**Benchtop semi-automatic die bonder: product brief**

**Who and why**
- Research labs and pilot lines place bare chips on boards a few at a time. Full automats cost too much and hand presses are too coarse.
- The operator aligns each die on a screen. The machine picks, dispenses, places and controls the force.
- Dies sit in wet adhesive and are cured later in an oven.

**Work**
- Boards up to 270 x 270 mm and 6 mm thick; die trays up to 10 mm high
- Dies up to 20 x 20 mm
- Dispense, view and bond anywhere in a 230 x 200 mm field
- Placement within 10 µm
- Bond force 0.1 to 5 N
- Any move across the field within 6 s
- Fixtures up to 50 N on the work surface; optional tools up to 0.5 kg on the head

**Fit and supply**
- At most 700 wide, 750 deep and 550 mm high, all movement included, outside leads and PC excluded
- At most 40 kg without the PC, so two people can lift it
- One 230 V socket, 240 W
- Air at 6 bar by 6 mm tube; USB to a PC
- Takes 3 mm pick-up tools and prefilled 5 ml Luer syringes with a 16.5 mm barrel

**Safety and surroundings**
- Indoor bench, 20 to 25 °C
- The work stays open to the operator's hands. No powered travel may press a hand with more than 140 N (ISO/TS 15066).
- Emergency stop at the front

**Business**
- 20 machines a year
- Works cost under 15,000 euros without the PC; one-off tooling under 5,000 euros in total

# The design

**What the brief amounts to**

Three demands pull against each other: 10 µm, 40 kg, and an open machine that may not push harder than 140 N. At 20 machines a year, 5,000 euros of tooling rules out moulds and dies. Most made parts are therefore milled, turned, or cut and folded.

**1. The work stands still and a bridge moves**

A moving table would carry up to 50 N of fixtures, and each start and stop would shake dies in wet glue. I fix the plate and move the head.

A one-sided arm would leave more access. But 5 N at the tool, 84.5 mm ahead of the beam's middle, twists the beam with 423 N mm. On a 15 x 78 mm aluminium arm, 342 mm out at the far side of the field, the tip, about 100 mm lower, swings about 7 µm. The same beam held at both ends, 454 mm long, gives about 2.5 µm at mid-span. The bridge wins.

**2. Aluminium plate, not granite**

A granite base of 446 x 532 x 60 mm weighs about 38 kg, nearly the whole limit. A 15 mm plate of 6061 weighs 9.6 kg. Beam, uprights and cross tie are 15 mm plate too. Dowels place the uprights.

**3. Align on the tool's own axis**

A side camera with a second one looking up needs an X or Y move between seeing and placing. Over 230 mm, aluminium grows 5.3 µm per kelvin. Instead, a 10 mm beam splitter slides between raised tool and board and shows both together. For a die that fits the view, X and Y then stand still until contact.

- The lens sees 12 x 9 mm at 3 µm a pixel. The arm stops anywhere in its 50 mm, so with tool rotation each corner of a 25 mm die comes into view.
- Arm and tool share one space in turn. With the tool fully up, 9 mm is free above the arm's nose. With the arm withdrawn, the tool block passes its mirror screws by 3.3 mm.

**4. Screws for X and Y, one motor each**

- A 20-tooth, 2 mm pitch belt pulley moves 40 mm a turn. A 2 mm ball screw makes each motor step 20 times finer. At 50 mm/s it turns at 1,500 rpm.
- Two side screws for Y would add their forces on a trapped hand. One central 12 x 2 screw has one limit to set.
- Each axis needs about 40 N (estimate, to be tested). The 0.16 N m motors give about 220 N at speed, so the drives are held to 85 N each. On a diagonal move both press a trapped hand together, and 120 N each would make 170 N.
- Y runs on two 15 mm rails, 360 mm apart, inside the base. The cross tie leaves through brushed slots. X has two 12 mm rails on the beam's back.
- A pair of angular-contact bearings locates each screw; the far bearing floats.

**5. Feel 0.1 N directly**

On Z1's 1 mm screw, 0.1 N is 0.016 mN m, a ten-thousandth of the motor's torque. Motor current cannot show it. The tool carrier therefore hangs on a 10 N load cell and two 0.1 mm leaf springs, which guide it without sliding friction.

- A relief spring holds the cell's screw down with 1.44 N/mm x 4 mm = 5.8 N. The weight hanging on the cell, about 3.7 N, must be lifted too, so nothing gives below 8 N on the tool. After 1 mm a stop takes over, at 7.2 N on the cell.
- The 12 mm stainless shank between carrier and tool block bends 1.4 µm at the tip under 5 N.

**6. The small axes**

- **Z1:** 52 mm travel on two 9 mm rails. The slide weighs about 6.6 N. With a 0.5 kg tool the screw lifts about 11 N at the top; the drive is limited to 100 N.
- **Syringe:** 45 mm travel on a 7 mm rail. It lifts about 3 N (estimate) against 20 N rated, and its lead screw locks itself.
- **Rotation:** a bought hollow actuator, geared 1:120, rated 0.025 N m against little more than seal drag. Its 0.005° microstep is 1.5 µm at the corner of a 25 mm die. Vacuum passes down its shaft.
- **Splitter:** 12 N rated against guide friction and the pull of the camera lead.

**7. Seven lines to the bridge**

A board in the head drives the small motors and reads the head's sensors. The lower chain then carries five cables and two tubes, and the upper one three cables and two tubes. Both bend to R 38, over seven times the thickest cable.

**How the pieces are made**

- **Plates, bearers, beam, uprights, head parts:** milled 6061-T6. The base plate, bearers, stage bars, carriage and nut housings stay bare; the rest are anodised. Each upright's outline, bearing seat and dowel holes are cut from one face, so they agree.
- **Work plate:** milled 6061, 10 mm, anodised against wear.
- **Coupling housings:** milled from both ends. The bellows couplings take up the small error between the two seats.
- **Deck, panels, covers, junction box:** laser-cut and folded 5052, 1 to 2 mm, powder coated. Inside bend radius equals the thickness.
- **Shank, knob, stage adjusters:** turned stainless 303. **Tool collet and bearing caps:** turned 6061. **Syringe holder:** milled stainless.
- **Leaf springs:** laser-cut 301 strip. **Coil springs:** 304 wire.
- **Three circuit boards:** FR4, etched and populated.
- **Bought:** rails, screws, bearings, motors, scales, load cell, optics, pneumatics, chains, 24 V supply and PC. Standard rails and stepper motors serve the cost aim better than air bearings and linear motors.

**Building it up**

1. Rails, scale, supply and controller go on the base plate.
2. The front bearer goes on, then the cross tie with the Y screw, then the rear bearer. Bearings are pressed on before the motor closes the end.
3. Stage bars, drives, chain trough, side skirt and rear panel follow.
4. The left upright is screwed to the tie, the beam with its carriage to that upright, and the right upright to both tie and beam.
5. The deck slides in under the bridge from the front. The front panel and work plate follow.
6. The head is built on the bench and put on the saddle. Tool block, syringe, head board and cover follow, then the chains.

**Getting at it later**

- Once its cover, rear stay, splitter drive, leads and tubes are freed, the head comes off by six M4 screws from behind.
- A key through the work plate turns the four levelling adjusters, each once its M6 screw is out.
- Each end panel comes off by four side screws with the machine standing.

**Check against the brief**

- **Field 230 x 200: met.** Tool and needle share 257 x 220 mm.
- **Boards, trays, dies: met.** The plate is 330 x 245 mm, so a 270 mm board overhangs in depth. Focus covers boards to 7 mm and trays to 12 mm; dies may be 25 mm.
- **10 µm: to be tested**, over 20 to 25 °C. Beam twist and shank bend take about 4 µm at 5 N. Z1 tilt, rotation and optics share the other 6 µm; that budget still has to be worked out.
- **0.1 to 5 N: 5 N met**, since the relief lifts only past 8 N. 0.1 N is to be tested, because the tool's cable and vacuum tube pull on the load cell too.
- **6 s: met.** The longest move, 230 mm plus the 43 mm between needle and tool, takes 5.5 s at 50 mm/s. Ramps at 0.2 m/s² add 0.25 s and take about 20 N of the 45 N to spare.
- **50 N on the plate: met for strength.** At a rear corner, 152 mm from the nearest support, it gives about 9 MPa even if only a 50 mm wide strip carries it; 6061-T6 yields at about 240 MPa.
- **0.5 kg tool: cell load met**, about 8.6 N of 10 N. **Holding without power: not yet met.** If the motor's detent slips, the tool's hard tip sinks onto whatever hand is below, so before release Z1 must get a brake that closes when power is cut; its weight, height and current have to be worked out, and its hold is to be tested. The model below has no Z1 brake yet.
- **140 N: met for steady force.** X and Y stop at 85 N each, so on a diagonal move they press a trapped hand with √2 x 85 = 120 N. That is still over twice the 40 N each needs. Z1's 100 N on top would make 156 N, so the controller lowers Z1 only while the other slides stand still. That force and the impact are to be tested. The syringe stops at 45 N, but its 1.2 mm tip can pierce skin below that; it needs a sprung guard, which isn't in the model yet.
- **Width 700: met**, under 615 mm even with the upper chain leaning fully outward.
- **Depth 750: met**, about 640 mm from stop button to camera lead with the bridge at the rear.
- **Height 550: met**, under 490 mm even with the upper chain drawn straight up.
- **40 kg: met**, 35 kg estimated.
- **230 V, 240 W: met.** The motors' listed currents add up to about 106 W of the 240 W supply. With 24 W for the tool socket and about 10 W for boards, valves, fan and lamp that is 140 W, or 175 W from the mains at 80 % efficiency.
- **Air, USB, tools, syringe, front stop: met.** The 6 mm inlet, two USB sockets, 3 mm collet, 16.5 mm cradle and 22 mm stop button are drawn.
- **Cost and tooling: not costed.** Plate, folded sheet and standard drives serve both, but parts, assembly and tooling must still be priced against the two limits.

**Trade-offs I accept, and what stays open**

- After alignment the die still drops up to 49 mm. A Z1 tilt of 0.1 mrad costs 4.9 µm; the controller stores the repeatable part.
- Only dies within the 12 x 9 mm view are seen whole. For larger ones X or Y must move between seeing the board's corner marks and placing, which brings back part of the error that decision 3 avoids. For them 10 µm stays open until the scale and yaw errors over that move are worked out.
- With a 6 mm board, the die in focus hangs 2 mm above the splitter arm.
- The plate reaches 111 mm behind its rear supports. 50 N at that edge bends it about 0.02 mm, and more at a corner.
- The balance spring pulls 8.8 N at the plate but only 0.3 N at the top. Until Z1 has its brake, the motor's detent must hold the slide there; a 0.5 kg tool raises that to 1.8 mN m.
- The Y scale sits 156 mm to one side and cannot see the bridge yaw. If the yaw takes too much of the 10 µm, the left side needs a scale and read head too.
- Only the head's data pair has surge protection. The scale and USB pairs have none.

design.py (build123d, millimetres) builds the pieces and their assembly, and ends with product, the parts list, where each made piece names the folder of its shop programs. Its other words: bodies: what moves as one, the first standing still; joins: how the copies of a body hold; joints: a tree, each at 0 in the pose drawn; stops: copies that meet at the end of a range; loops: pins that close a linkage; couples: gears, screws, belts and cables; springs: their two ends; cables: drawn only; order: each copy with the way it comes from, and how far; show: about six seconds of the product at work; beside: lies by the product; bends: pressed aside as the other moves; carries: the load of its use; yearly: how many are made in a year; spec: the ratings, loads, sizes and flows of such a product; drives: what moves each axis; tools: tool points with their payload; unit: two parts of one bought reducer or screw. Part 1 of 4:

FILE: design.py
"""Benchtop gantry die bonder: bridge Y, carriage X, bond slide Z1, syringe slide Z2, tool rotation and a beam splitter slide."""

import functools
import math
from collections import Counter, namedtuple
from dataclasses import dataclass

from build123d import *


X, Y, Z = Vector(1, 0, 0), Vector(0, 1, 0), Vector(0, 0, 1)
SIDES = (-1, 1)
CUT = Mode.SUBTRACT
UPWARD = (Align.CENTER, Align.CENTER, Align.MIN)
DOWNWARD = (Align.CENTER, Align.CENTER, Align.MAX)

Y_REACH, X_REACH, Y_OVER, X_OVER = (-10, 230), 150, 2, 5  # the over-travel leads past the limit switches to the buffers
Y_RANGE, X_RANGE = (Y_REACH[0] - Y_OVER, Y_REACH[1] + Y_OVER), (-X_REACH - X_OVER, X_REACH + X_OVER)
TOOL_RISE, Z1_OVER = 13, 2  # the tool above the work plate, and Z1's travel beyond it
Z1_RANGE, Z2_RANGE, SPLITTER_RANGE = (-TOOL_RISE - Z1_OVER, 37), (-42, 3), (-50, 0)
LEAD, Z_LEAD = 2, 1

# ---- Base
BASE_W, BASE_D, DECK, HEM = 450, 540, 123, 4
SHEET, THIN = 2, 1.5  # folded with an inside radius of one thickness
WALL = BASE_W / 2 - SHEET
PLATE_T, FLOOR = 15, 21  # top of the base plate
PLATE_D = BASE_D - 4 * SHEET
LIP, SIDE_LIP, CORNER_Y = 22, 19, BASE_D / 2 - 11.5  # flanges of the front and rear panel
# The cross tie leaves the side walls by a slot with 25 mm of finger room at each end. It is open to the rear, so that the deck slides off under the bridge.
SLOT_Y, SLOT_Z = (-145, BASE_D / 2 - SHEET), (47, 66)
BRUSH_T, BRUSH_BACK, BRUSH_LAP = 1.5, (25, 33), 1  # a strip brush closes each slot; its back lies low, so that the bristles bend under the tie
BRUSH_Y, BRUSH_TAPE = (SLOT_Y[0] + 1, CORNER_Y - 10), 1.6  # foam tape lets the nylon back grow on its aluminium wall
DUCT_Y, DUCT_W, DUCT_H, DUCT_END = 86, 46, 8, -132  # cable way under the left rail
FEET = [(sx * 195, sy * 225) for sx in SIDES for sy in SIDES]
WORK_W, WORK_D, WORK_T, WORK_Y, WORK_Z = 330, 245, 10, -24.5, DECK + 0.5
STAGE_X, STAGE_ROWS = 61, (-117, -13)
STAGE = [(s * STAGE_X, y) for s in SIDES for y in STAGE_ROWS]
BAR_W, BAR_H, BAR_Z = 24, 36, 75
BEARER_Y = (-135.5, 241.5)
BEARER_EAR, BEARER_EAR_H, BEARER_SHOULDER, BEARER_TOWER = 100, 20, 76, 40
BEARER_PIN_X = (-35, 25)  # the pins under each bearer
ADJUSTER_D, ADJUSTER_L, ADJUSTER_IN, COLLAR_D, COLLAR_H = 12, 30, 18, 17, 5
KEY_FLATS, KEY_DEEP, KEY_HOLE, WORK_SEAT, WORK_GRIP = 6.35, 10, 7.5, 3.5, 37.5  # a 1/4 inch key passes the work plate and turns the adjuster
STOP_AT, LAMP_AT = Vector(187, -BASE_D / 2, 84), Vector(-187, -BASE_D / 2, 84)

# ---- Profile rails: rail width, height, hole pitch, screw, grip; block top, underside, width, length, length of its steel, hole spacing across and along, thread depth
Guide = namedtuple("Guide", "w h pitch screw grip top low wide long steel across along thread")
HG15 = Guide(15, 15, 60, 4, 9.7, 28, 4.3, 34, 61.4, 39.4, 26, 26, 5)
MG12 = Guide(12, 8, 25, 3, 3.5, 13, 3, 27, 34.7, 21.7, 20, 15, 3.5)
MG9 = Guide(9, 6.5, 20, 3, 3, 10, 2, 20, 28.9, 18.9, 15, 10, 3)
MG7 = Guide(7, 4.8, 15, 2, 2.5, 8, 1.5, 17, 30.8, 21.8, 12, 13, 2.5)

# ---- Screw drives. Their z runs along the screw, from the shoulder of the fixed bearings toward the nut.
Drive = namedtuple("Drive", "d journal end bearing width seat lock coupling coupling_l")
BIG = Drive(12, 8, 6, 19, 6, 9.5, 6, 19, 22)  # 12 x 2 ball screw on a pair of 719/8 bearings
SMALL = Drive(8, 5, 4, 13, 4, 6, 4, 16, 18)  # 8 x 1 ball screw on a pair of 719/5 bearings
# Each pair stands out of its seat and pilots the coupling housing. The shim between them is chosen at assembly, 0.1 to 0.6 by a depth gauge, to nip the outer rings.
SHIM, NIP = 0.3, 0.02
Nema = namedtuple("Nema", "side length holes pilot shaft shaft_l")
NEMA17, NEMA17_BODY = Nema(42, 38, 31, 22, 5, 15), 21  # a short stack, with its encoder behind it
NEMA11, NEMA8 = Nema(28, 32, 23, 22, 5, 95), Nema(20, 28, 16, 15, 3.5, 0)
ROTARY = Nema(20, 30, 16, 15, 5, 11)  # the tool's geared actuator, with a NEMA 8 face
HOUSING_L, Z_HOUSING_L, HOUSING_BOLTS, MOTOR_GRIP = 35, 30, 16, 26.5
EAR_W, EAR_T, EAR_BOLTS = 14, 5, 26  # of the Y and Z housings
KEY_PORT, HUB_SCREW = 6, 0.33  # a key's way to each hub of a coupling, whose screw lies so many diameters off the axis
NUT_D, NUT_PCD, NUT_FLANGE = 20, 29, 5  # SFK1202
Z_NUT_D, Z_NUT_PCD, Z_NUT_FLANGE = 14, 21, 4  # SFK0801
NEST_W, NEST_L, NEST_BASE, NEST_TOP, NEST_AHEAD = 34, 32, 14, 12, 11  # nut housing
CAP_D, CAP_T, CAP_BOLTS = 34, 6, 13
FLOAT_GAP, FLOAT_PLAY = 2.8, 0.8  # the floating bearing lies so far inside its plate, and slides so far either way

# ---- Bridge
Y_RAIL_X, Y_RAIL_Y, Y_RAIL_L, Y_BLOCK_GAP = 180, 53, 400, 63
TIE_Y, TIE_D, TIE_Z = -57, 102, FLOOR + HG15.top
INSIDE = 227  # inner faces of the uprights
OUTSIDE = INSIDE + PLATE_T
UPRIGHT_FRONT, UPRIGHT_BACK, UPRIGHT_FOOT = -60, TIE_Y + TIE_D / 2, 43
TOE_Z, INSTEP_Z = 128, 136
BEAM_Z, BEAM_H, BEAM_FRONT = 236, 78, -58
BEAM_BACK = BEAM_FRONT + PLATE_T
BEAM_COVER_T = 1  # its flange runs midway between the blocks and the saddle's wing
X_RAIL_Z, X_RAIL_L, X_BLOCK_X = 23.5, 430, 41
X_SCREW_Y = -28
CARRIAGE_W, CARRIAGE_H, CARRIAGE_FLANGE, CARRIAGE_BOSS = 114, 74, 9, 44
CARRIAGE_FRONT, CARRIAGE_BACK = BEAM_BACK + MG12.top, -3.5
HEAD_W, WING_T, WING_GAP = 116, 8, 80
SADDLE_BACK = CARRIAGE_BACK + WING_T
WING_TOP = BEAM_Z + WING_GAP / 2 + WING_T
X_TAPE_Z, Y_TAPE_X = BEAM_Z + 33.5, 156
GROOVE_Z, GROOVE_W, GROOVE_DEEP = BEAM_Z - 35, 4, 3  # the right limit switch's lead is bedded in the beam, clear of the blocks
Y_BUFFER_L, X_BUFFER_L = 10 - Y_OVER, INSIDE - CARRIAGE_W / 2 - X_RANGE[1]

# ---- Drag chains
PITCH, CHAIN_H, CHAIN_W, CHEEK, END_PAD, FLEX = 20, 18, 50, 1.8, 10, 30  # a hinge goes from straight to FLEX: R 38, over 7.5 diameters of the thickest cable
KNUCKLE, DIVIDER, DIVIDER_AT = 13, 1.2, 9.1  # two dividers part the chain into three bays
LOW_X, TROUGH_FRONT = -270, -105
LOW_START = Vector(LOW_X, 26, HEM + SHEET + END_PAD)
LOW_BEND, LOW_RUN, LOW_TOP = 7, 6, 2  # hinges in the loop, links in the lower and the upper run
LOW_TURNS = [0] * LOW_RUN + [180 / LOW_BEND] * LOW_BEND + [0] * LOW_TOP
ARCH_Y, ARCH_LEAN = SADDLE_BACK + 30, 14  # the arch starts leaning outward
ARCH_UP, ARCH_IN = Z.rotate(Axis.Y, -ARCH_LEAN), X.rotate(Axis.Y, -ARCH_LEAN)
ARCH_START, ARCH_END = Vector(-285, ARCH_Y, 185), Vector(-66, ARCH_Y, 235)
ARCH_TURNS = [2, 2, 3, 3, 4, 5, 5, 6, 6, 7, 9, 10, 12, 13, 14, 14, 14, 13, 11, 9, 6, 4, 2, 2, 1, 1, 2, 14]
ANCHOR = Vector(10, 50, 34)
ANCHOR_BOLTS = 11
BOX_FRONT, BOX_TOP, BOX_DEEP = -50, 194, 44
BOX_BOTTOM = LOW_START.Z + PITCH / math.tan(math.radians(90 / LOW_BEND)) + END_PAD

# ---- Head
HEAD_BACK, HEAD_FACE, HEAD_LOW, HEAD_TOP = -59, -67, 186, 339
COVER_W, COVER_FRONT, COVER_BACK, COVER_LOW, COVER_TOP = HEAD_W + 2 * THIN, -133, -25, 294, 420
COVER_STEP = (-65, 276)
SHELF_T, SHELF_X, SHELF_Y = 10, (-47, 32), (-124, -56)
Z1_X, Z1_Y, Z1_RAILS, Z1_RAIL_Z, Z_RAIL_L, Z_BLOCK_GAP = 9, -91, 22, 277, 115, 29
SLIDE_W, SLIDE_D, SLIDE_H, SLIDE_Z = 46, 30, 58, 236
SLIDE_BACK = HEAD_FACE - MG9.top
SLIDE_FRONT, SLIDE_TOP = SLIDE_BACK - SLIDE_D, SLIDE_Z + SLIDE_H
CARRIER_W, CLAMP_W, CLAMP_T, LEAF_T, LEAF_FREE, LEAF_BOLTS = 42, 6, 3, 0.1, 14, 11
CARRIER_BACK = SLIDE_FRONT - LEAF_FREE
FORCE_Y = SLIDE_FRONT - LEAF_FREE / 2
# The load cell hangs on a shoulder screw, which a spring holds down with 5.8 N. Past 8 N at the tool the screw lifts, and after 1 mm the
# overload screw takes the rest: the cell sees 7.2 N at most, and Z1 stops from full speed in 0.3 mm.
CELL_X, CELL_Z, CELL_H, OVERLOAD_X, OVERLOAD_GAP = Z1_X + 11, 256, 19, Z1_X - 11, 1
RELIEF_WIRE, RELIEF_D, RELIEF_COILS, RELIEF_FREE, RELIEF_L, SHOULDER_D, SHOULDER_L = 0.6, 6, 5, 12, 8, 4, 12
LUG_T, LEDGE_T, LUG_OUT, OVERLOAD_Z = 6, 12, 12.5, 262
TOOL_X, TOOL_Y, TOOL_TIP = 10, -135, WORK_Z + WORK_T + TOOL_RISE
BLOCK_X, BLOCK_Y, BLOCK_Z = (-12, 26), (-153, -107), (165, 213)
TOOL_PLATE_T, KNOB_Z, PORT_Z, PLUG_Z, PLUG_BACK = 5, 201, 183, 197, -144
SHANK_D, SPIGOT_D, SHANK_Z, SHANK_FLAT, SHANK_FLAT_L = 12, 8, 194, 0.8, 6  # its shoulders seat on the tool block and under the force carrier
SEAL_D, SEAL_T, SEAL_Z, SHAFT_TOP, SHAFT_BORE, SHAFT_FLAT = 9, 2, 198.5, 203, 1.5, 0.5  # the hollow shaft and its vacuum seal
TOOL_PIN_Y = 13.5
COLLET_Z, COLLET_TOP = 149.5, 159.3
COLLET_WAIST = BLOCK_Z[0] - ROTARY.shaft_l  # the end of the shaft, on which the tool seats
AMP = Vector(18, 32, 1.6)
AMP_AT, AMP_BOLTS = Vector(-5, -97, 214), 13
Z1_TAPE_X, Z1_READER_Z = 35.5, 283
SPRING_X, SPRING_Y, SPRING_Z = 38, -97, (265, 365)  # the upper pin stands between the key ports of the coupling housing
Z2_RAIL_X, Z2_RAIL_Z, Z2_RAIL_L, Z2_BLOCK_GAP, Z2_X, Z2_Y = -49, 266.5, 120, 31, -28, -89
Z2_BACK, Z2_LOW, Z2_TOP, Z2_STOP_X = HEAD_FACE - MG7.top, 267, 322, -20
SYRINGE_X, SYRINGE_Y, SYRINGE_Z, SYRINGE_D, SYRINGE_L, LUER_D = -33, -115, 204, 16.5, 60, 10
HOLDER_T, TAIL_X, TAIL_Y = 6, (-39, -16), (-104.5, -96)
CRADLE_H, CRADLE_AHEAD, PUSHER_D, PUSHER_L, PUSHER_EAR = 56, 10, 5, 12, 7  # a screw's soft round tip presses the barrel into the cradle's corner
PUSHER_TIP = Vector(SYRINGE_X, SYRINGE_Y, SYRINGE_Z + CRADLE_H - PUSHER_D) + (-X * (SYRINGE_D + PUSHER_D) / 2).rotate(Axis.Z, 30)  # the middle of that tip
CORD_X, CORD_Y, CORD_D = 53, -94, 7  # the tool cable, where it is held under the cover
OPTICS_X, OPTICS_T, OPTICS_Z, OPTICS_H, OPTICS_RAIL_Y = 39.5, 15, 167, 24, -21.5
CUBE, CUBE_Y, LENS_D = 10, TOOL_Y - SPLITTER_RANGE[0], 10
# The substrate is seen directly and the die by way of the mirror, a path 18 longer. The lens focuses on a substrate 0 to 7 high, 33.5 to 26.5 below
# the cube's middle, and Z1 lifts the die into the same focus, 15.5 to 8.5 above it. Trays are seen sharp up to 12 high.
# The field is 12 x 9 at 3 um a pixel; the slide stops anywhere, so that with theta it brings each corner of a 25 mm die into view.
MIRROR_GAP, MIRROR_T, TILT_GAP, NOSE, NOSE_TOP, NOSE_BACK = 5.7, 3, 0.7, 13, 7.5, 19
ARM_X, ARM_Y, ARM_BLOCKS = (-3, OPTICS_X - MG9.top), (CUBE_Y - NOSE, 30), (-14, 15)
PUSH_X, ARM_LUG, MOUNT_T = -17, (-33, -25), 8  # the splitter's motor and screw

# ---- Hall switches and their magnets
SWITCH, SENSING = Vector(23, 8, 7.4), 7.5  # the element lies so far from the middle
MAGNET_D, MAGNET_T, TRIP = 5, 3, 5  # a magnet that passes a switch trips it so far to the side; one that faces it, at 10 mm
Y_SWITCH_X, Y_SWITCH_UP, Y_MAGNETS = 150, 15, (TIE_Y - 46, TIE_Y + 46)
X_SWITCH_Y, X_MAGNET_Z = -14, BEAM_Z - 13
Z1_MAGNET, Z2_MAGNET, ARM_MAGNET = Vector(42.5, HEAD_FACE - MG12.top, 289), Vector(-31, Z2_BACK, 310), Vector(-10, sum(ARM_LUG) / 2, OPTICS_Z + OPTICS_H / 2)

# ---- Electrics on the base plate
BOARD, BOARD_AT, BOARD_BOLTS = Vector(100, 150, 1.6), Vector(-76, -30, FLOOR + 6), (44, 69)
# Where the plugs stand along the controller's right, left and rear edge.
PORTS = {"+X": {"switched": -59.5, "valves": -42.5, "vacuum": -26, "front switch": -13, "supply": 2, "rear switch": 40},
         "-X": {"lamp": -56, "y drive": -42, "x drive": -26, "z1 drive": -10, "fan": 50}, "+Y": {"bridge": -22, "head": 9, "usb": 31}}
# The head's board stands inside the head's back, with its plugs to the front.
HEAD_BOARD, HEAD_BOARD_Z, HEAD_BOARD_BOLTS, STANDOFF_D, STANDOFF_L = Vector(110, 64, 1.6), 383, (51, 28), 4.2, 8
HEAD_PORTS = {"link": (-35, -27.5), "x scale": (-13, -27.5), "z1 scale": (7, -27.5), "force": (25, -27.5), "z1 switch": (38, -27.5), "tool": (50.5, 10),
              "z2 motor": (-24, 27.5), "splitter motor": (0, 27.5), "z2 switch": (-50.5, -2), "splitter switch": (-50.5, -14)}
DRIVE_SIZE, DRIVES_AT = Vector(116, 27, 69), [Vector(-108, y, FLOOR) for y in (-178, -210, -242)]
SUPPLY_SIZE, SUPPLY_AT = Vector(62, 220, 26), Vector(85, 80, FLOOR)
RELAY_SIZE, RELAY_AT = Vector(112, 22.5, 75), Vector(100, -244, FLOOR)
VALVES_SIZE, VALVES_AT = Vector(64, 30, 16), Vector(104, -205, FLOOR)
EJECTOR_SIZE, EJECTOR_AT = Vector(15, 66, 30), Vector(160, -198, FLOOR)
REAR = BASE_D / 2
INLET_OUT, MAINS_D = 22, 6  # the inlet stands out on a collar, so that its wiring ends 14 behind the cross tie's sweep
MAINS_LEAD = (Vector(118, 240, 36), Vector(102, 176, 36))
INLET_AT, FAN_AT, REGULATOR_AT = Vector(135, REAR, 42), Vector(-178, REAR - SHEET, 80), Vector(196, REAR, 88)
USB_AT = [Vector(x, REAR, 36) for x in (-116, -142)]
LUG_EYE, WASHER_T, STUD_D, STUD_L, SPOT_FACE = 1, 0.6, 4, 10, 0.3

# ---- PC, keyboard and mouse
PC_W, PC_H, PC_T, PC_LIFT, PC_LEAN = 590, 370, 34, 87, 13.5
PC_AT, KEYBOARD_AT, MOUSE_AT = Location((512, 232, 0), (0, 0, -10.5)), Location((535, 85, 0), (0, 0, -17)), Location((658, -130, 0))
KEYBOARD, KEY = Vector(502, 158, 16), 21.5


# ================================================================ Frames

def frame(at, z, x=None):
    return Location(Plane(at, x_dir=x, z_dir=z))


Y_DRIVE = frame((0, BEARER_Y[0] - PLATE_T / 2 + BIG.seat, TIE_Z + PLATE_T + NEST_BASE), Y, -X)
X_DRIVE = frame((BIG.seat - OUTSIDE, X_SCREW_Y, BEAM_Z), X, Z)
Z_DRIVE = frame((Z1_X, Z1_Y, HEAD_TOP + SHELF_T - SMALL.seat), -Z, -X)
Y_SPAN = BEARER_Y[1] - PLATE_T / 2 + FLOAT_GAP - Y_DRIVE.position.Y
X_SPAN = INSIDE + FLOAT_GAP - X_DRIVE.position.X
Y_NEST = Y_DRIVE * Pos(0, 0, TIE_Y - NEST_AHEAD - Y_DRIVE.position.Y)
X_NEST = X_DRIVE * Pos(0, 0, -NEST_AHEAD - X_DRIVE.position.X)
Z_NUT = frame((Z1_X, Z1_Y, SLIDE_TOP), -Z, -X)
Y_HOUSING, X_HOUSING, Z_HOUSING = (place * Pos(0, 0, -drive.seat) * Rot(0, 0, turn) for place, drive, turn in ((Y_DRIVE, BIG, 180), (X_DRIVE, BIG, 0), (Z_DRIVE, SMALL, -90)))
Y_MOTOR, X_MOTOR, Z_MOTOR = Y_HOUSING * Pos(0, 0, -HOUSING_L), X_HOUSING * Pos(0, 0, -HOUSING_L), Z_DRIVE * Pos(0, 0, -SMALL.seat - Z_HOUSING_L)
Y_CAP, X_CAP = frame((0, BEARER_Y[1] + PLATE_T / 2, Y_DRIVE.position.Z), Y, -X), frame((OUTSIDE, X_SCREW_Y, BEAM_Z), X, Z)
Z2_MOTOR, Z2_NUT = frame((Z2_X, Z2_Y, HEAD_TOP + SHELF_T), -Z, -X), frame((Z2_X, Z2_Y, Z2_TOP), -Z, Y)
THETA = frame((TOOL_X, TOOL_Y, BLOCK_Z[0]), -Z, -X)

# Rails and blocks stand on z = 0 and run along x.
Y_RAILS = [frame((s * Y_RAIL_X, Y_RAIL_Y, FLOOR), Z, Y) for s in SIDES]
Y_BLOCKS = [frame((s * Y_RAIL_X, TIE_Y + k * Y_BLOCK_GAP / 2, FLOOR), Z, Y) for s in SIDES for k in SIDES]
X_RAILS = [frame((0, BEAM_BACK, BEAM_Z + s * X_RAIL_Z), Y, X) for s in SIDES]
X_BLOCKS = [rail * Pos(k * X_BLOCK_X, 0, 0) for rail in X_RAILS for k in SIDES]
Z_RAILS = [frame((Z1_X + s * Z1_RAILS / 2, HEAD_FACE, Z1_RAIL_Z), -Y, Z) for s in SIDES]
Z_BLOCKS = [rail * Pos(SLIDE_Z + SLIDE_H / 2 - Z1_RAIL_Z + k * Z_BLOCK_GAP / 2, 0, 0) for rail in Z_RAILS for k in SIDES]
Z2_RAIL = frame((Z2_RAIL_X, HEAD_FACE, Z2_RAIL_Z), -Y, Z)
Z2_BLOCKS = [Z2_RAIL * Pos((Z2_LOW + Z2_TOP + k * Z2_BLOCK_GAP) / 2 - Z2_RAIL_Z, 0, 0) for k in SIDES]
OPTICS_RAIL = frame((OPTICS_X, OPTICS_RAIL_Y, OPTICS_Z), -X, Y)
OPTICS_BLOCKS = [OPTICS_RAIL * Pos(y - OPTICS_RAIL_Y, 0, 0) for y in ARM_BLOCKS]
# Both ends of Y and X, the tops of Z1 and Z2, and the withdrawn splitter. Those of Y, which have the least over-travel, are set by swinging them on their screws.
SWITCHES = [*(frame((Y_SWITCH_X, y + end + s * (Y_OVER / 2 + TRIP), FLOOR + Y_SWITCH_UP), Z, X) for s, y, end in zip(SIDES, Y_MAGNETS, Y_REACH)),
            *(frame((s * INSIDE, X_SWITCH_Y, X_MAGNET_Z - SENSING), -s * X, Z) for s in SIDES),
            frame((44, HEAD_FACE, 322), -Y, Z), frame((Z2_MAGNET.X, HEAD_FACE, 323), -Y, -Z), frame((ARM_MAGNET.X, -19.5, 2 * BEAM_Z - WING_TOP), -Z, -Y)]
# A magnet's z points into the piece that carries it.
MAGNETS = [*(frame((Y_SWITCH_X + SENSING, y, TIE_Z), Z) for y in Y_MAGNETS), *(frame((s * CARRIAGE_W / 2, X_SWITCH_Y, X_MAGNET_Z), -s * X) for s in SIDES),
           frame(Z1_MAGNET, -Y), frame(Z2_MAGNET, -Y), frame(ARM_MAGNET, -Z)]
CORD_GRIP, GROMMET = frame((CORD_X + 1.5, HEAD_FACE, 304), -Y, X), Pos(-268, -28, BOX_TOP)
MAINS_GRIP = frame((sum(p.X for p in MAINS_LEAD) / 2, sum(p.Y for p in MAINS_LEAD) / 2, FLOOR), Z, (MAINS_LEAD[0] - MAINS_LEAD[1]).cross(Z))
# Earth points: two screws on spot faces of the base plate, and a stud each in the rear panel, the deck and the front panel.
# Each is masked bare in coating, and its toothed washer lies under the lug.
EARTHS = [frame((140, 204, FLOOR - SPOT_FACE), Z, Y), Pos(186, -195, FLOOR - SPOT_FACE), frame((140, REAR - SHEET, 85), -Y, X), frame((WALL, -200, 100), -X, -Z), frame((WALL - SHEET, -CORNER_Y, 74), -X, -Z)]
Y_READER = frame((Y_TAPE_X, TIE_Y, TIE_Z), Z, Y)
READERS = [frame((0, CARRIAGE_FRONT, X_TAPE_Z), Y, X), frame((Z1_TAPE_X, HEAD_FACE - MG12.top, Z1_READER_Z), -Y, Z)]
ANCHORS = [Pos(end) * Rot(0, -lean, 0) * Pos(END_PAD + ANCHOR.X / 2, SADDLE_BACK + ANCHOR.Y / 2 - ARCH_Y, -PITCH) for end, lean in ((ARCH_START, ARCH_LEAN), (ARCH_END, 0))]
STRIP_AT, STRIP = frame((-OUTSIDE - SHEET, -26, 150), -X, Z), Vector(56, 16, 14)

# Where the made pieces have their origins.
BASE_PLATE, DECK_AT, WORK_AT = Pos(0, 0, FLOOR), Pos(0, 0, DECK), Pos(0, WORK_Y, WORK_Z)
FRONT_PANEL, REAR_PANEL = Pos(0, -REAR, HEM), Pos(0, REAR, HEM)
SKIRT, TROUGH = (Pos(s * WALL, sum(SLOT_Y) / 2, HEM) for s in (1, -1))
BEARERS = [Pos(0, y, FLOOR) for y in BEARER_Y]
BARS = [Pos(s * STAGE_X, sum(BEARER_Y) / 2, BAR_Z) for s in SIDES]
TIE, BEAM = Pos(0, TIE_Y, TIE_Z), Pos(0, BEAM_BACK, BEAM_Z)
LEFT_UPRIGHT, RIGHT_UPRIGHT = (Pos(s * (INSIDE + PLATE_T / 2), UPRIGHT_BACK, UPRIGHT_FOOT) for s in SIDES)
BEAM_COVERS = [Pos(0, UPRIGHT_BACK, BEAM_Z) * Rot(0, turn, 0) for turn in (0, 180)]
CARRIAGE, SADDLE = Pos(0, CARRIAGE_FRONT, BEAM_Z), Pos(0, CARRIAGE_BACK, BEAM_Z)
BOX, BOX_LID = (Pos(-OUTSIDE - out, BOX_FRONT, BOX_BOTTOM) for out in (0, BOX_DEEP))
HEAD_PLATE, SHELF = Pos(0, HEAD_FACE, HEAD_LOW), Pos(0, HEAD_BACK, HEAD_TOP)
COVER, HEAD_REAR = Pos(0, COVER_FRONT, COVER_LOW), Pos(0, COVER_BACK - 2 * THIN, WING_TOP)
STAY = frame((18, SHELF_Y[1], HEAD_TOP + SHELF_T / 2), Y)  # it props the head's back
HEAD_BOARD_AT = frame((0, COVER_BACK - THIN - STANDOFF_L, HEAD_BOARD_Z), -Y, X)
INLET_COLLAR = frame(INLET_AT, Y, -X)
SLIDE, CARRIER = Pos(Z1_X, SLIDE_BACK, SLIDE_Z), Pos(Z1_X, CARRIER_BACK, SLIDE_Z)
LEAVES = [Pos(Z1_X, FORCE_Y, z) for z in (SLIDE_Z - LEAF_T, SLIDE_TOP)]
CLAMPS = [Pos(Z1_X, FORCE_Y + s * (LEAF_FREE + CLAMP_W) / 2, z) for z in (SLIDE_Z - LEAF_T - CLAMP_T, SLIDE_TOP + LEAF_T) for s in (1, -1)]
TOOL_BLOCK, TOOL_PLATE = Pos(TOOL_X, TOOL_Y, BLOCK_Z[0]), Pos(TOOL_X, TOOL_Y, BLOCK_Z[0] - TOOL_PLATE_T)
Z2_SLIDE, HOLDER = Pos(Z2_X, Z2_BACK, Z2_LOW), Pos(SYRINGE_X, SYRINGE_Y, SYRINGE_Z - HOLDER_T)
OPTICS_BRACKET, ARM = Pos(OPTICS_X, HEAD_FACE, OPTICS_Z), Pos(TOOL_X, CUBE_Y, OPTICS_Z)
MIRROR_PLATE = ARM * Pos(0, -NOSE - TILT_GAP, 0)
SPLITTER_MOUNT = Pos(PUSH_X, SADDLE_BACK, OPTICS_Z)
SPLITTER_MOTOR = frame((PUSH_X, SADDLE_BACK + MOUNT_T, OPTICS_Z), -Y, X)


def point(place, *at):
    return (place * Pos(*at)).position


def heading(place, way):
    return point(place, *way) - place.position


def square(side):
    return [(a * side / 2, b * side / 2) for a in SIDES for b in SIDES]


def row(count, pitch):
    return [(k - (count - 1) / 2) * pitch for k in range(count)]


def flange_holes(pcd):
    return [(a * pcd / 2 * math.cos(math.radians(30)), b * pcd / 2 * math.sin(math.radians(30))) for a in SIDES for b in SIDES]


# ---- The chains' hinge points: each link turns from the last by its angle.
def chain(start, ahead, aside, turns):
    points, ways, angle = [start], [], 0
    for turn in turns:
        angle += math.radians(turn)
        ways.append(ahead * math.cos(angle) + aside * math.sin(angle))
        points.append(points[-1] + ways[-1] * PITCH)
    return points[:-1], ways


def closed(turns, end):
    """The arch's angles, eased between their stops until its last hinge lies at end and its last link points down."""
    for _ in range(40):
        points = chain(ARCH_START, ARCH_UP, ARCH_IN, turns)[0]
        miss = Vector(end.X - points[-1].X, end.Z - points[-1].Z, math.radians(180 + ARCH_LEAN - sum(turns))) / 3
        rates = [Vector(points[-1].Z - p.Z, p.X - points[-1].X, 1) for p in points]
        gives = [rate * turn * (FLEX - turn) for rate, turn in zip(rates, turns)]
        a, b, c = (sum((give * rate.dot(unit) for give, rate in zip(gives, rates)), Vector()) for unit in (X, Y, Z))
        pull = Vector(miss.dot(b.cross(c)), miss.dot(c.cross(a)), miss.dot(a.cross(b))) / a.dot(b.cross(c))
        turns = [turn + math.degrees(give.dot(pull)) for turn, give in zip(turns, gives)]
    return turns


ARCH_TURNS = closed(ARCH_TURNS, ARCH_END)
LOW_POINTS, LOW_WAYS = chain(LOW_START, -Y, Z, LOW_TURNS)
ARCH_POINTS, ARCH_WAYS = chain(ARCH_START, ARCH_UP, ARCH_IN, ARCH_TURNS)
LOW_LINKS = [frame(p, w.cross(-X), w) for p, w in zip(LOW_POINTS, LOW_WAYS)]
ARCH_LINKS = [frame(p, w.cross(Y), w) for p, w in zip(ARCH_POINTS, ARCH_WAYS)]
# End links have their hinge at the origin, their tail along +x and their floor toward +z.
PIN_ENDS = [frame(LOW_START, -Z, Y), frame(ARCH_START, ARCH_IN, -ARCH_UP)]
EYE_ENDS = [frame(LOW_POINTS[-1], Z, Y), frame(ARCH_END, X, -Z)]


# ================================================================ Screws

# Cap screws and studs on what moves are set with medium threadlocker. Button screws clamp thin sheet, and are bought with a nylon patch that locks them.
THREAD = {2: 0.4, 2.5: 0.45, 3: 0.5, 4: 0.7, 5: 0.8, 6: 1}
CLEARANCE = {2: 2.4, 2.5: 2.9, 3: 3.4, 4: 4.5, 6: 6.6}
COUNTERBORE = {2: 4.3, 2.5: 5, 3: 6, 4: 7.5, 6: 11}
CLINCH = {3: (4.2, 6.3, 1.5), 4: (5.4, 7.9, 2)}  # shank, body, height
CAP, BUTTON, GRUB = "Cap screw", "Button screw", "Set screw"
STANDARD = {CAP: "ISO4762 {}", BUTTON: "ISO7380 {} with nylon thread-locking patch DIN 267-28", GRUB: "ISO4026 {}"}
FIXINGS = []


@dataclass
class Screws:
    """Like screws that point along way, pass through grip and enter their threads at the given points."""
    body: str
    kind: str
    d: float
    length: float
    grip: float
    way: Vector
    points: list

    def __post_init__(self):
        self.points = [Vector(p) for p in self.points]
        self.name = f"{self.kind} M{self.d:g}x{self.length:g}"
        before = sum(len(s.points) for s in FIXINGS if s.name == self.name)
        self.copies = [f"{self.name}-{before + k + 1}" for k in range(len(self.points))]
        FIXINGS.append(self)


def on(places, spots, z=0):
    return [point(place, x, y, z) for place in places for x, y in spots]


def rail_holes(guide, length, every=1):
    return [(x, 0) for x in row(int((length - 8) // guide.pitch) + 1, guide.pitch)[::every]]


def block_holes(guide):
    return [(a * guide.along / 2, b * guide.across / 2) for a in SIDES for b in SIDES]


def ears(size):
    return [(s * (size.X / 2 - 4), 0) if size.X > size.Y else (0, s * (size.Y / 2 - 4)) for s in SIDES]


EDGE_Z = FLOOR - PLATE_T / 2
NEST_BOLTS = [(s * 12.5, z) for s in SIDES for z in (16.5, 26.5)]
EAR_SPOTS = [(s * EAR_BOLTS, 0) for s in SIDES]
HOUSING_SPOTS, CAP_SPOTS, END_SPOTS = [(s * HOUSING_BOLTS, 0) for s in SIDES], [(s * CAP_BOLTS, 0) for s in SIDES], [(PITCH, s * 10) for s in SIDES]
SWITCH_SPOT, READER_SPOTS = [(-3, 0)], [(-6, 0), (6, 0)]

Y_RAIL_SCREWS = Screws("base", CAP, 4, 16, HG15.grip, -Z, on(Y_RAILS, rail_holes(HG15, Y_RAIL_L)))
BEARER_SCREWS = [Screws("base", CAP, 6, 30, BEARER_EAR_H, -Z, on([b], [(-89, 0), (89, 0)])) for b in BEARERS]
BAR_SCREWS = Screws("base", CAP, 6, 40, 29, -Z, [(s * STAGE_X, y, BAR_Z) for s in SIDES for y in BEARER_Y])
WORK_SCREWS = Screws("base", CAP, 6, 50, WORK_GRIP, -Z, [(x, y, WORK_Z + WORK_SEAT - WORK_GRIP) for x, y in STAGE])
Y_HOUSING_SCREWS = Screws("base", CAP, 4, 12, EAR_T, Y, on([Y_HOUSING], EAR_SPOTS))
Y_MOTOR_SCREWS = Screws("base", CAP, 3, 30, MOTOR_GRIP, -Y, on([Y_MOTOR], square(NEMA17.holes)))
Y_CAP_SCREWS = Screws("base", CAP, 3, 8, 2.7, -Y, on([Y_CAP], CAP_SPOTS))
DECK_SCREWS = [Screws("base", BUTTON, 4, 8, SHEET, -s * X, [(s * WALL, y, EDGE_Z) for y in (-240, -160)]) for s in SIDES]
# Each end panel is held by four screws from the sides, and comes off with the machine standing.
CORNER_SCREWS = [Screws("base", BUTTON, 4, 8, SHEET, -s * X, [(s * WALL, k * CORNER_Y, z) for k in SIDES]) for z in (38, 95) for s in SIDES]
SKIRT_SCREWS = [Screws("base", BUTTON, 4, 8, SHEET, -s * X, [(s * WALL, y, EDGE_Z + 1) for y in (-125, 30, 240)]) for s in SIDES]
DRIVE_SCREWS = Screws("base", CAP, 3, 8, 3, -Z, on(map(Pos, DRIVES_AT), ears(DRIVE_SIZE)))
SUPPLY_SCREWS = Screws("base", CAP, 3, 8, 3, -Z, on([Pos(SUPPLY_AT)], ears(SUPPLY_SIZE)))
RELAY_SCREWS = Screws("base", CAP, 3, 8, 3, -Z, on([Pos(RELAY_AT)], ears(RELAY_SIZE)))
VALVE_SCREWS = Screws("base", CAP, 3, 8, 3, -Z, on([Pos(VALVES_AT)], ears(VALVES_SIZE)))
EJECTOR_SCREWS = Screws("base", CAP, 3, 8, 3, -Z, on([Pos(EJECTOR_AT)], ears(EJECTOR_SIZE)))
BOARD_SPOTS = [(a * BOARD_BOLTS[0], b * BOARD_BOLTS[1]) for a in SIDES for b in SIDES]
BOARD_SCREWS = Screws("base", CAP, 3, 6, BOARD.Z, -Z, on([Pos(BOARD_AT)], BOARD_SPOTS))
EARTH_SCREWS = Screws("base", CAP, 4, 8, LUG_EYE + WASHER_T, -Z, [earth.position for earth in EARTHS[:2]])
FAN_SCREWS = Screws("base", BUTTON, 4, 10, SHEET, -Y, on([frame(FAN_AT, -Y, X)], square(50)))
INLET_SCREWS = Screws("base", CAP, 3, 30, INLET_OUT + 3, -Y, [INLET_AT + s * 29 * X for s in SIDES])
REGULATOR_SCREWS = Screws("base", BUTTON, 4, 8, SHEET, Y, [REGULATOR_AT + s * 9 * X for s in SIDES])
Y_SWITCH_SCREWS = Screws("base", CAP, 3, 8, 4, -Z, on(SWITCHES[:2], SWITCH_SPOT))
TROUGH_SCREWS = Screws("base", BUTTON, 3, 8, 3, -Z, on(PIN_ENDS[:1], END_SPOTS, END_PAD))

Y_BLOCK_SCREWS = Screws("bridge", CAP, 4, 12, 8, -Z, on(Y_BLOCKS, block_holes(HG15), HG15.top))
Y_NEST_SCREWS = Screws("bridge", CAP, 4, 16, 10, Z, [point(Y_NEST, x, -NEST_BASE, z) for x, z in NEST_BOLTS])
Y_NUT_SCREWS = Screws("bridge", CAP, 4, 12, NUT_FLANGE, Y, on([Y_NEST], flange_holes(NUT_PCD)))
Y_READER_SCREWS = Screws("bridge", CAP, 3, 12, 8, -Z, on([Y_READER], READER_SPOTS))
TIE_SCREWS = [Screws("bridge", CAP, 6, 20, 8.5, -s * X, [(s * INSIDE, TIE_Y + y, TIE_Z + PLATE_T / 2) for y in row(4, 26)]) for s in SIDES]
BEAM_SCREWS = [Screws("bridge", CAP, 6, 20, 8.5, -s * X, [(s * INSIDE, BEAM_BACK - PLATE_T / 2, BEAM_Z + z) for z in row(4, 20)]) for s in SIDES]
X_RAIL_SCREWS = Screws("bridge", CAP, 3, 10, MG12.grip, -Y, on(X_RAILS, rail_holes(MG12, X_RAIL_L, 2)))
X_SWITCH_SCREWS = [Screws("bridge", CAP, 3, 8, 4, s * X, on([switch], SWITCH_SPOT)) for s, switch in zip(SIDES, SWITCHES[2:4])]
X_HOUSING_SCREWS = Screws("bridge", CAP, 4, 20, 10.5, -X, on([X_HOUSING], HOUSING_SPOTS))
X_MOTOR_SCREWS = Screws("bridge", CAP, 3, 30, MOTOR_GRIP, -X, on([X_MOTOR], square(NEMA17.holes)))
X_CAP_SCREWS = Screws("bridge", CAP, 3, 8, 2.7, -X, on([X_CAP], CAP_SPOTS))
BEAM_COVER_SCREWS = Screws("bridge", BUTTON, 3, 8, BEAM_COVER_T, -Y, [(a * (INSIDE + PLATE_T / 2), UPRIGHT_BACK, BEAM_Z + b * 29.5) for b in (1, -1) for a in SIDES])
LID_SCREWS = Screws("bridge", BUTTON, 4, 8, SHEET, X, [(-OUTSIDE - BOX_DEEP, y, z) for y, z in ((-39, 132), (-12, 183))])
BOX_STRIP_SCREWS = Screws("bridge", CAP, 3, 10, 3 + SHEET, X, on([STRIP_AT], ears(STRIP), -SHEET))
BOX_END_SCREWS = Screws("bridge", BUTTON, 3, 8, 3, Z, on(EYE_ENDS[:1], END_SPOTS, END_PAD))
ANCHOR_SCREWS = [Screws(body, CAP, 4, 55, ANCHOR.Y, -Y, [point(a, 0, -ANCHOR.Y / 2, s * ANCHOR_BOLTS) for s in SIDES]) for body, a in zip(("bridge", "carriage"), ANCHORS)]
ARCH_SCREWS = [Screws(body, BUTTON, 3, 8, 3, heading(end, Z), on([end], END_SPOTS, END_PAD)) for body, end in (("bridge", PIN_ENDS[1]), ("carriage", EYE_ENDS[1]))]

X_BLOCK_SCREWS = Screws("carriage", CAP, 3, 12, CARRIAGE_FLANGE, -Y, on(X_BLOCKS, block_holes(MG12), MG12.top))
X_NEST_SCREWS = Screws("carriage", CAP, 4, 12, 6, -Y, [point(X_NEST, x, -NEST_BASE, z) for x, z in NEST_BOLTS])
X_NUT_SCREWS = Screws("carriage", CAP, 4, 12, NUT_FLANGE, X, on([X_NEST], flange_holes(NUT_PCD)))
X_READER_SCREWS = Screws("carriage", CAP, 2, 12, CARRIAGE_FLANGE, -Y, on(READERS[:1], READER_SPOTS))
SADDLE_SCREWS = Screws("carriage", CAP, 4, 12, 3.6, -Y, [(x, CARRIAGE_BACK, BEAM_Z) for x in (-50, -30, 30, 50)])
HEAD_SCREWS = Screws("carriage", CAP, 4, 70, SADDLE_BACK - HEAD_BACK, -Y, [(x, HEAD_BACK, BEAM_Z + s * (WING_GAP + WING_T) / 2) for s in SIDES for x in (-36, Z1_X, 46)])
Z_RAIL_SCREWS = Screws("carriage", CAP, 3, 8, MG9.grip, Y, on(Z_RAILS, rail_holes(MG9, Z_RAIL_L)))
Z2_RAIL_SCREWS = Screws("carriage", CAP, 2, 8, MG7.grip, Y, on([Z2_RAIL], rail_holes(MG7, Z2_RAIL_L)))
Z_SWITCH_SCREWS = Screws("carriage", CAP, 3, 8, 4, Y, on(SWITCHES[4:6], SWITCH_SPOT))
ARM_SWITCH_SCREW = Screws("carriage", CAP, 3, 8, 4, Z, on(SWITCHES[6:], SWITCH_SPOT))
SHELF_SCREWS = Screws("carriage", CAP, 4, 20, SHELF_T, -Z, [(x, (HEAD_FACE + HEAD_BACK) / 2, HEAD_TOP) for x in (-41, -10, 27)])
Z_HOUSING_SCREWS = Screws("carriage", CAP, 4, 12, EAR_T, -Z, on([Z_HOUSING], EAR_SPOTS))
Z_MOTOR_SCREWS = Screws("carriage", CAP, 3, 30, MOTOR_GRIP, Z, on([Z_MOTOR], square(NEMA17.holes)))
Z2_MOTOR_SCREWS = Screws("carriage", CAP, 2.5, 8, 5, Z, on([Z2_MOTOR], square(NEMA11.holes)))
BRACKET_SCREWS = Screws("carriage", CAP, 4, 16, 9, Y, [(OPTICS_X + OPTICS_T / 2, HEAD_FACE, z) for z in (219, 242)])
OPTICS_RAIL_SCREWS = Screws("carriage", CAP, 3, 8, MG9.grip, X, on([OPTICS_RAIL], rail_holes(MG9, Z_RAIL_L)))
MOUNT_SCREWS = Screws("carriage", CAP, 3, 12, 4.7, -Y, [(PUSH_X, SADDLE_BACK, z) for z in (202, 212)])
SPLITTER_SCREWS = Screws("carriage", CAP, 2, 8, 5.5, Y, on([SPLITTER_MOTOR], square(NEMA8.holes)))
HEAD_BOARD_SPOTS = [(a * HEAD_BOARD_BOLTS[0], b * HEAD_BOARD_BOLTS[1]) for a in SIDES for b in SIDES]
HEAD_BOARD_SCREWS = Screws("carriage", CAP, 3, 6, HEAD_BOARD.Z, Y, on([HEAD_BOARD_AT], HEAD_BOARD_SPOTS))
HEAD_REAR_SCREWS = Screws("carriage", BUTTON, 3, 6, THIN, -Z, [(s * 22, -17, WING_TOP) for s in SIDES])
STAY_SCREW = Screws("carriage", BUTTON, 3, 6, THIN, -Y, [(STAY.position.X, HEAD_REAR.position.Y, STAY.position.Z)])
COVER_SCREWS = [Screws("carriage", BUTTON, 3, 6, THIN, -s * X, [(s * HEAD_W / 2, (HEAD_FACE + HEAD_BACK) / 2, 330), (s * HEAD_W / 2, -33, WING_TOP - WING_T / 2)]) for s in SIDES]

Z_BLOCK_SCREWS = Screws("bond slide", CAP, 3, 6, 3.5, Y, on(Z_BLOCKS, block_holes(MG9), MG9.top))  # they stay 0.5 off the floor of the blocks' 3 mm threads
Z_NUT_SCREWS = Screws("bond slide", CAP, 3, 10, Z_NUT_FLANGE, -Z, on([Z_NUT], flange_holes(Z_NUT_PCD)))
Z_READER_SCREWS = Screws("bond slide", CAP, 2, 6, 3.5, Y, on(READERS[1:], READER_SPOTS))
LEAF_SCREWS = [Screws("bond slide", BUTTON, 3, 8, CLAMP_T + LEAF_T, way, [(Z1_X + s * LEAF_BOLTS, c.position.Y, z) for c in CLAMPS[:2] for s in SIDES]) for way, z in ((Z, SLIDE_Z), (-Z, SLIDE_TOP))]
CELL_SCREW = Screws("bond slide", CAP, 3, 16, LEDGE_T, Z, [(CELL_X, FORCE_Y, CELL_Z)])
OVERLOAD_SCREW = Screws("bond slide", GRUB, 3, 16, CELL_Z + OVERLOAD_GAP + 16 - OVERLOAD_Z - LUG_T, -Z, [(OVERLOAD_X, FORCE_Y, OVERLOAD_Z + LUG_T)])
SHANK_SCREW = Screws("bond slide", GRUB, 4, 8, -1 - SHANK_FLAT, Y, [(TOOL_X, CARRIER_BACK - CLAMP_W, CELL_Z - LEDGE_T / 2)])
AMP_SCREWS = Screws("bond slide", CAP, 2, 6, AMP.Z, Y, [AMP_AT + s * AMP_BOLTS * Z for s in SIDES])
TOOL_PLATE_SCREWS = Screws("bond slide", CAP, 2, 6, 2.7, Z, on([TOOL_BLOCK], [(x, y) for x in (-15, 13) for y in (-13, 14)]))
THETA_SCREWS = Screws("bond slide", CAP, 2, 5, 2.7, Z, on([THETA], square(ROTARY.holes)))
PLUG_SCREWS = Screws("bond slide", CAP, 2, 16, 12, -Z, [(x, (BLOCK_Y[0] + PLUG_BACK) / 2 - 0.5, PLUG_Z) for x in (-7, 14)])
COLLET_SCREW = Screws("spindle", GRUB, 3, 5, -0.5 - SHAFT_FLAT, Y, [(TOOL_X, TOOL_Y - 8, 156.7)])
TOOL_SCREW = Screws("spindle", GRUB, 2, 3, 0, Y, [(TOOL_X, TOOL_Y - 4.5, 151.7)])

Z2_BLOCK_SCREWS = Screws("syringe slide", CAP, 2, 6, 4, Y, on(Z2_BLOCKS, block_holes(MG7), MG7.top))
Z2_NUT_SCREWS = Screws("syringe slide", CAP, 2.5, 8, 3, -Z, on([Z2_NUT], [(-7, 0), (7, 0)]))
HOLDER_SCREWS = Screws("syringe slide", CAP, 3, 12, HOLDER_T, Z, [(x, sum(TAIL_Y) / 2, SYRINGE_Z) for x in (-34, -21)])

ARM_SCREWS = Screws("splitter arm", CAP, 3, 30, 27.5, X, on(OPTICS_BLOCKS, block_holes(MG9), MG9.top))
LENS_SCREWS = Screws("splitter arm", GRUB, 3, 6, -1, -Z, [(TOOL_X, y, OPTICS_Z + OPTICS_H / 2) for y in (-60, 0.5)])
# Three screws tilt the mirror's plate until a glass die lands where the overlay shows it, and two lock it; the controller stores what offset remains.
TILT_SCREWS = Screws("splitter arm", GRUB, 2, 4, 4 - CLAMP_T - TILT_GAP, Y, [point(MIRROR_PLATE, x, -CLAMP_T, z) for x, z in ((-10, 2.5), (10, 2.5), (0, -8.5))])
MIRROR_SCREWS = Screws("splitter arm", CAP, 2, 8, CLAMP_T + TILT_GAP, Y, [point(ARM, s * 10, -NOSE, -3) for s in SIDES])


# ================================================================ Pins

DOWELS = {"Dowel": (4, 20), "Pin": (3, 8)}  # hardened, m6
PRESS, SLIP = -0.02, 0.01  # their reamed holes, from the nominal size
PINS = []  # name, body, host and place of each

@dataclass
class Pins:
    """Like pins that are pressed into host at the given points of its face, and stand proud along way. The second of a pair is a diamond pin."""
    body: str
    host: str
    kind: str
    proud: float
    way: Vector
    points: list
    pair: bool = False

    def __post_init__(self):
        self.points, self.copies = [Vector(p) for p in self.points], []
        self.d, self.length = DOWELS[self.kind]
        for k, p in enumerate(self.points):
            name = f"Diamond {self.kind.lower()}" if self.pair and k else self.kind
            PINS.append((name, self.body, self.host, frame(p - self.way * (self.length - self.proud), self.way, p - self.points[0] if self.pair and k else None)))
            self.copies.append(f"{name}-{sum(pin[0] == name for pin in PINS)}")


def rail_pins(body, host, guide, proud, span, *sided):
    """Each rail is pushed against two pins as it is screwed down."""
    points = [point(rail, k * span / 2, side * (guide.w + DOWELS["Pin"][0]) / 2, 0) for rail, side in sided for k in SIDES]
    return Pins(body, host, "Pin", proud, heading(sided[0][0], Z), points)


DOWEL_OUT, PIN_OUT, PIN_R = 12, 4, DOWELS["Pin"][0] / 2
TIE_DOWELS = [Pins("bridge", "Cross tie-1", "Dowel", DOWEL_OUT, s * X, [(s * INSIDE, TIE_Y + k * 26, TIE_Z + PLATE_T / 2) for k in SIDES], True) for s in SIDES]
BEAM_DOWELS = [Pins("bridge", "Beam-1", "Dowel", DOWEL_OUT, s * X, [(s * INSIDE, BEAM_BACK - PLATE_T / 2, BEAM_Z + k * 20) for k in SIDES], True) for s in SIDES]
# The end stops of the Z slides.
Z1_STOPS, Z2_STOPS = (Pins("carriage", "Head plate-1", "Dowel", 12.5, -Y, [(x, HEAD_FACE, z + end + s * DOWELS["Dowel"][0] / 2) for s, z, end in zip(SIDES, ends, travel)])
                      for x, ends, travel in ((Z1_X, (SLIDE_Z, SLIDE_TOP), Z1_RANGE), (Z2_STOP_X, (Z2_LOW, Z2_TOP), Z2_RANGE)))
Y_RAIL_PINS = rail_pins("base", "Base plate-1", HG15, 3, 300, *zip(Y_RAILS, (1, -1)))
X_RAIL_PINS = rail_pins("bridge", "Beam-1", MG12, 2, 375, *zip(X_RAILS, (-1, 1)))
Z_RAIL_PINS = rail_pins("carriage", "Head plate-1", MG9, 1.5, 80, *zip(Z_RAILS, (1, -1)))
Z2_RAIL_PINS = rail_pins("carriage", "Head plate-1", MG7, 1, 75, (Z2_RAIL, -1))
OPTICS_RAIL_PINS = rail_pins("carriage", "Optics bracket-1", MG9, 1.5, 80, (OPTICS_RAIL, 1))
# Each bearer stands on a round and a diamond pin, set unevenly so that it goes on one way only. The Y nut's housing is pushed against two pins.
BEARER_PINS = [Pins("base", "Base plate-1", "Pin", 3, Z, [(x, y, FLOOR) for x in BEARER_PIN_X], True) for y in BEARER_Y]
NEST_PINS = Pins("bridge", "Cross tie-1", "Pin", 3, Z, [point(Y_NEST, NEST_W / 2 + PIN_R, -NEST_BASE, z) for z in (4, NEST_L - 4)])
SADDLE_PINS = Pins("carriage", "Carriage-1", "Pin", PIN_OUT, Y, [(s * X_BLOCK_X, CARRIAGE_BACK, BEAM_Z) for s in SIDES], True)
HEAD_PINS = Pins("carriage", "Saddle-1", "Pin", PIN_OUT, -Y, [(Z2_STOP_X, HEAD_BACK, BEAM_Z + s * (WING_GAP + WING_T) / 2) for s in SIDES], True)
BRACKET_PINS = Pins("carriage", "Head plate-1", "Pin", PIN_OUT, -Y, [(OPTICS_X + OPTICS_T / 2, HEAD_FACE, z) for z in (205, 254)], True)
# The tool plate's pins centre the hollow shaft in its seal.
TOOL_PINS = Pins("bond slide", "Tool block-1", "Pin", 2, -Z, on([TOOL_BLOCK], [(0, s * TOOL_PIN_Y) for s in SIDES]), True)

Y_BUFFERS = [frame((55, y - s * PLATE_T / 2, TIE_Z + PLATE_T / 2), -s * Y) for s, y in zip(SIDES, BEARER_Y)]
X_BUFFERS = [frame((s * INSIDE, -13, BEAM_Z), -s * X) for s in SIDES]
SPACERS = [frame((-OUTSIDE - SHEET, p.Y, p.Z), -X) for p in LID_SCREWS.points]
SPRING_PINS = [frame((Z1_X + SLIDE_W / 2, SPRING_Y, z), X) for z in SPRING_Z]
PIN_D, PIN_IN = 3, 8
# Clinch nuts stand on the far side of their sheet.
CLINCHED = {3: [INLET_SCREWS, TROUGH_SCREWS, BOX_END_SCREWS], 4: [*CORNER_SCREWS, ANCHOR_SCREWS[0]]}


# ================================================================ Features

Bore = namedtuple("Bore", "kind at way d depth pitch")
BORES = []


def piece(build):
    """Builds a piece once, and keeps the list of its holes with it for the shop."""
    @functools.cache
    @functools.wraps(build)
    def make(*sizes):
        BORES.clear()
        part = build(*sizes)
        part.bores = list(BORES)
        return part
    return make


def block(x, y, z, mode=Mode.ADD):
    with Locations((sum(x) / 2, sum(y) / 2, sum(z) / 2)):
        Box(abs(x[1] - x[0]), abs(y[1] - y[0]), abs(z[1] - z[0]), mode=mode)


def about(size, middle=0):
    return middle - size / 2, middle + size / 2


def rod(d, z0, z1, mode=Mode.ADD, place=Location()):
    with Locations(place * Pos(0, 0, (z0 + z1) / 2)):
        Cylinder(d / 2, abs(z1 - z0), mode=mode)


def hexagon(flats, z0, z1, mode=Mode.ADD):
    with BuildSketch(Plane.XY.offset(z0)) as section:
        RegularPolygon(flats / 2, 6, major_radius=False)
    extrude(section.sketch, z1 - z0, mode=mode)


def turned(*corners):
    """The section of a round piece, from (radius, z) corners."""
    with BuildSketch(Plane.XZ) as section:
        with BuildLine():
            Polyline(*corners, close=True)
        make_face()
    return section.sketch


def local(origin, *at):
    return point(origin.inverse(), *at)


def holes(points, way, d, depth, kind="drill", pitch=0):
    with Locations(*(frame(p, way) for p in points)):
        Cylinder(d / 2, depth, align=UPWARD, mode=CUT)
    BORES.extend(Bore(kind, Vector(p), way, d, depth, pitch) for p in points)


def tapped(points, way, d, engaged=0, through=0, pitch=None):
    """Threads run 1.5 pitches past the screw, and the core hole two more."""
    pitch = pitch or THREAD[d]
    depth = through or math.ceil(2 * (engaged + 1.5 * pitch)) / 2
    holes(points, way, round(d - pitch, 1), through or math.ceil(2 * (depth + 2 * pitch)) / 2)
    holes(points, way, d, depth, "tap", pitch)


def seat(at, way, d, depth, kind="bore", lead=0.5):
    """A fitting bore with its lead-in."""
    holes([at], way, d, depth, kind)
    with Locations(frame(at, way)):
        Cone(d / 2 + lead, d / 2, lead, align=UPWARD, mode=CUT)
    BORES.append(Bore("lead", Vector(at), way, d, lead, 0))


def entering(origin, screws, back=0, near=None):
    """Where the screws stand in a piece, back from their threads, and their way. near picks some of them."""
    points = [local(origin, *(p - screws.way * back)) for p in screws.points]
    return [p for p in points if near is None or near(p)], heading(origin.inverse(), screws.way)


def tap(origin, *sets, through=0, near=None):
    for screws in sets:
        tapped(*entering(origin, screws, 0, near), screws.d, screws.length - screws.grip, through)


def clear(origin, *sets, thick=0, near=None):
    """Clearance holes; in a piece that is thicker than the grip the heads are sunk."""
    for screws in sets:
        if thick > screws.grip:
            holes(*entering(origin, screws, thick, near), COUNTERBORE[screws.d], thick - screws.grip, "counterbore")
        holes(*entering(origin, screws, max(thick, screws.grip), near), CLEARANCE[screws.d], max(thick, screws.grip))


def clinch(origin, *sets, near=None):
    for screws in sets:
        holes(*entering(origin, screws, 0, near), CLINCH[screws.d][0], SHEET, "ream")


def pin_seats(origin, *sets, through=0):
    for pins in sets:
        holes([local(origin, *p) for p in pins.points], heading(origin.inverse(), -pins.way), pins.d + PRESS, through or pins.length - pins.proud + 1, "ream")


def pin_holes(origin, *sets, through=0):  # the holes that slip over them; through holes are reamed from the far side
    for pins in sets:
        way = heading(origin.inverse(), -pins.way if through else pins.way)
        holes([local(origin, *(p + pins.way * through)) for p in pins.points], way, pins.d + SLIP, through or pins.proud + 1, "ream")


def standing(origin, places, back=0):
    """Feet of parts that stand along their z on a piece, and the way into it."""
    return [local(origin, *point(p, 0, 0, back)) for p in places], heading(origin.inverse() * places[0], -Z)


def magnet_seats(origin, *magnets, depth=MAGNET_T):
    for magnet in magnets:
        holes([local(origin, *magnet.position)], heading(magnet, Z), MAGNET_D + 0.1, depth)


def stud_hole(origin, earth):
    holes(*standing(origin, [earth]), STUD_D, SHEET, "ream")


def fold(start, end, out, up, length, t):
    """A flange on the edge from start to end of a sheet's outer face; length is measured outside."""
    with BuildSketch(Plane(start, x_dir=out, z_dir=out.cross(up))) as section:
        with Locations((0, 2 * t)):
            Circle(2 * t)
            Circle(t, mode=CUT)
        Rectangle(2 * t, 2 * t, align=Align.MIN, mode=Mode.INTERSECT)
        with Locations((t, 2 * t)):
            Rectangle(t, length - 2 * t, align=Align.MIN)
    run = Vector(end) - Vector(start)
    extrude(section.sketch, run.length, dir=run.normalized())


def rounded(plane, x, y, radius):
    with BuildSketch(plane) as outline:
        with Locations((sum(x) / 2, sum(y) / 2)):
            RectangleRounded(abs(x[1] - x[0]), abs(y[1] - y[0]), radius)
    return outline.sketch


def profile(plane, *corners):
    """An outline from corners (u, v) or (u, v, radius)."""
    with BuildSketch(plane) as outline:
        with BuildLine():
            Polyline(*(c[:2] for c in corners), close=True)
        make_face()
        for u, v, radius in (c for c in corners if len(c) > 2):
            fillet(outline.vertices().sort_by_distance((u, v, 0))[0], radius)
    return outline.sketch


def bearing_seat(origin, outer_face, drive, thick, floating=False):
    """The stepped bore for a screw's bearings, from the face that takes the housing or cap."""
    at, way = local(origin, *outer_face.position), heading(origin.inverse() * outer_face, Z)
    holes([at], way, drive.bearing - 3, thick)
    seat(at, way, drive.bearing, thick - FLOAT_GAP + FLOAT_PLAY if floating else drive.seat)


# ================================================================ Base

@piece
def make_base_plate():
    with BuildPart() as plate:
        Box(2 * WALL, PLATE_D, PLATE_T, align=DOWNWARD)
        extrude(rounded(Plane.XY, (-WALL - 20, DUCT_END), about(DUCT_W, DUCT_Y), 10), -DUCT_H, mode=CUT)
        tap(BASE_PLATE, Y_RAIL_SCREWS, DRIVE_SCREWS, SUPPLY_SCREWS, RELAY_SCREWS, VALVE_SCREWS, EJECTOR_SCREWS)
        holes(*standing(BASE_PLATE, EARTHS[:2], SPOT_FACE), 12, SPOT_FACE, "counterbore")
        tap(BASE_PLATE, EARTH_SCREWS)
        pin_seats(BASE_PLATE, Y_RAIL_PINS, *BEARER_PINS)
        tap(BASE_PLATE, *BEARER_SCREWS, through=PLATE_T)
        tapped([Vector(p.X, p.Y, 0) for p in BOARD_SCREWS.points + Y_SWITCH_SCREWS.points + [MAINS_GRIP.position]], -Z, 3, 6)
        tapped([Vector(x, y, 0) for x, y in FEET], -Z, 6, through=PLATE_T)
        tap(BASE_PLATE, *DECK_SCREWS, *SKIRT_SCREWS)
    return plate.part
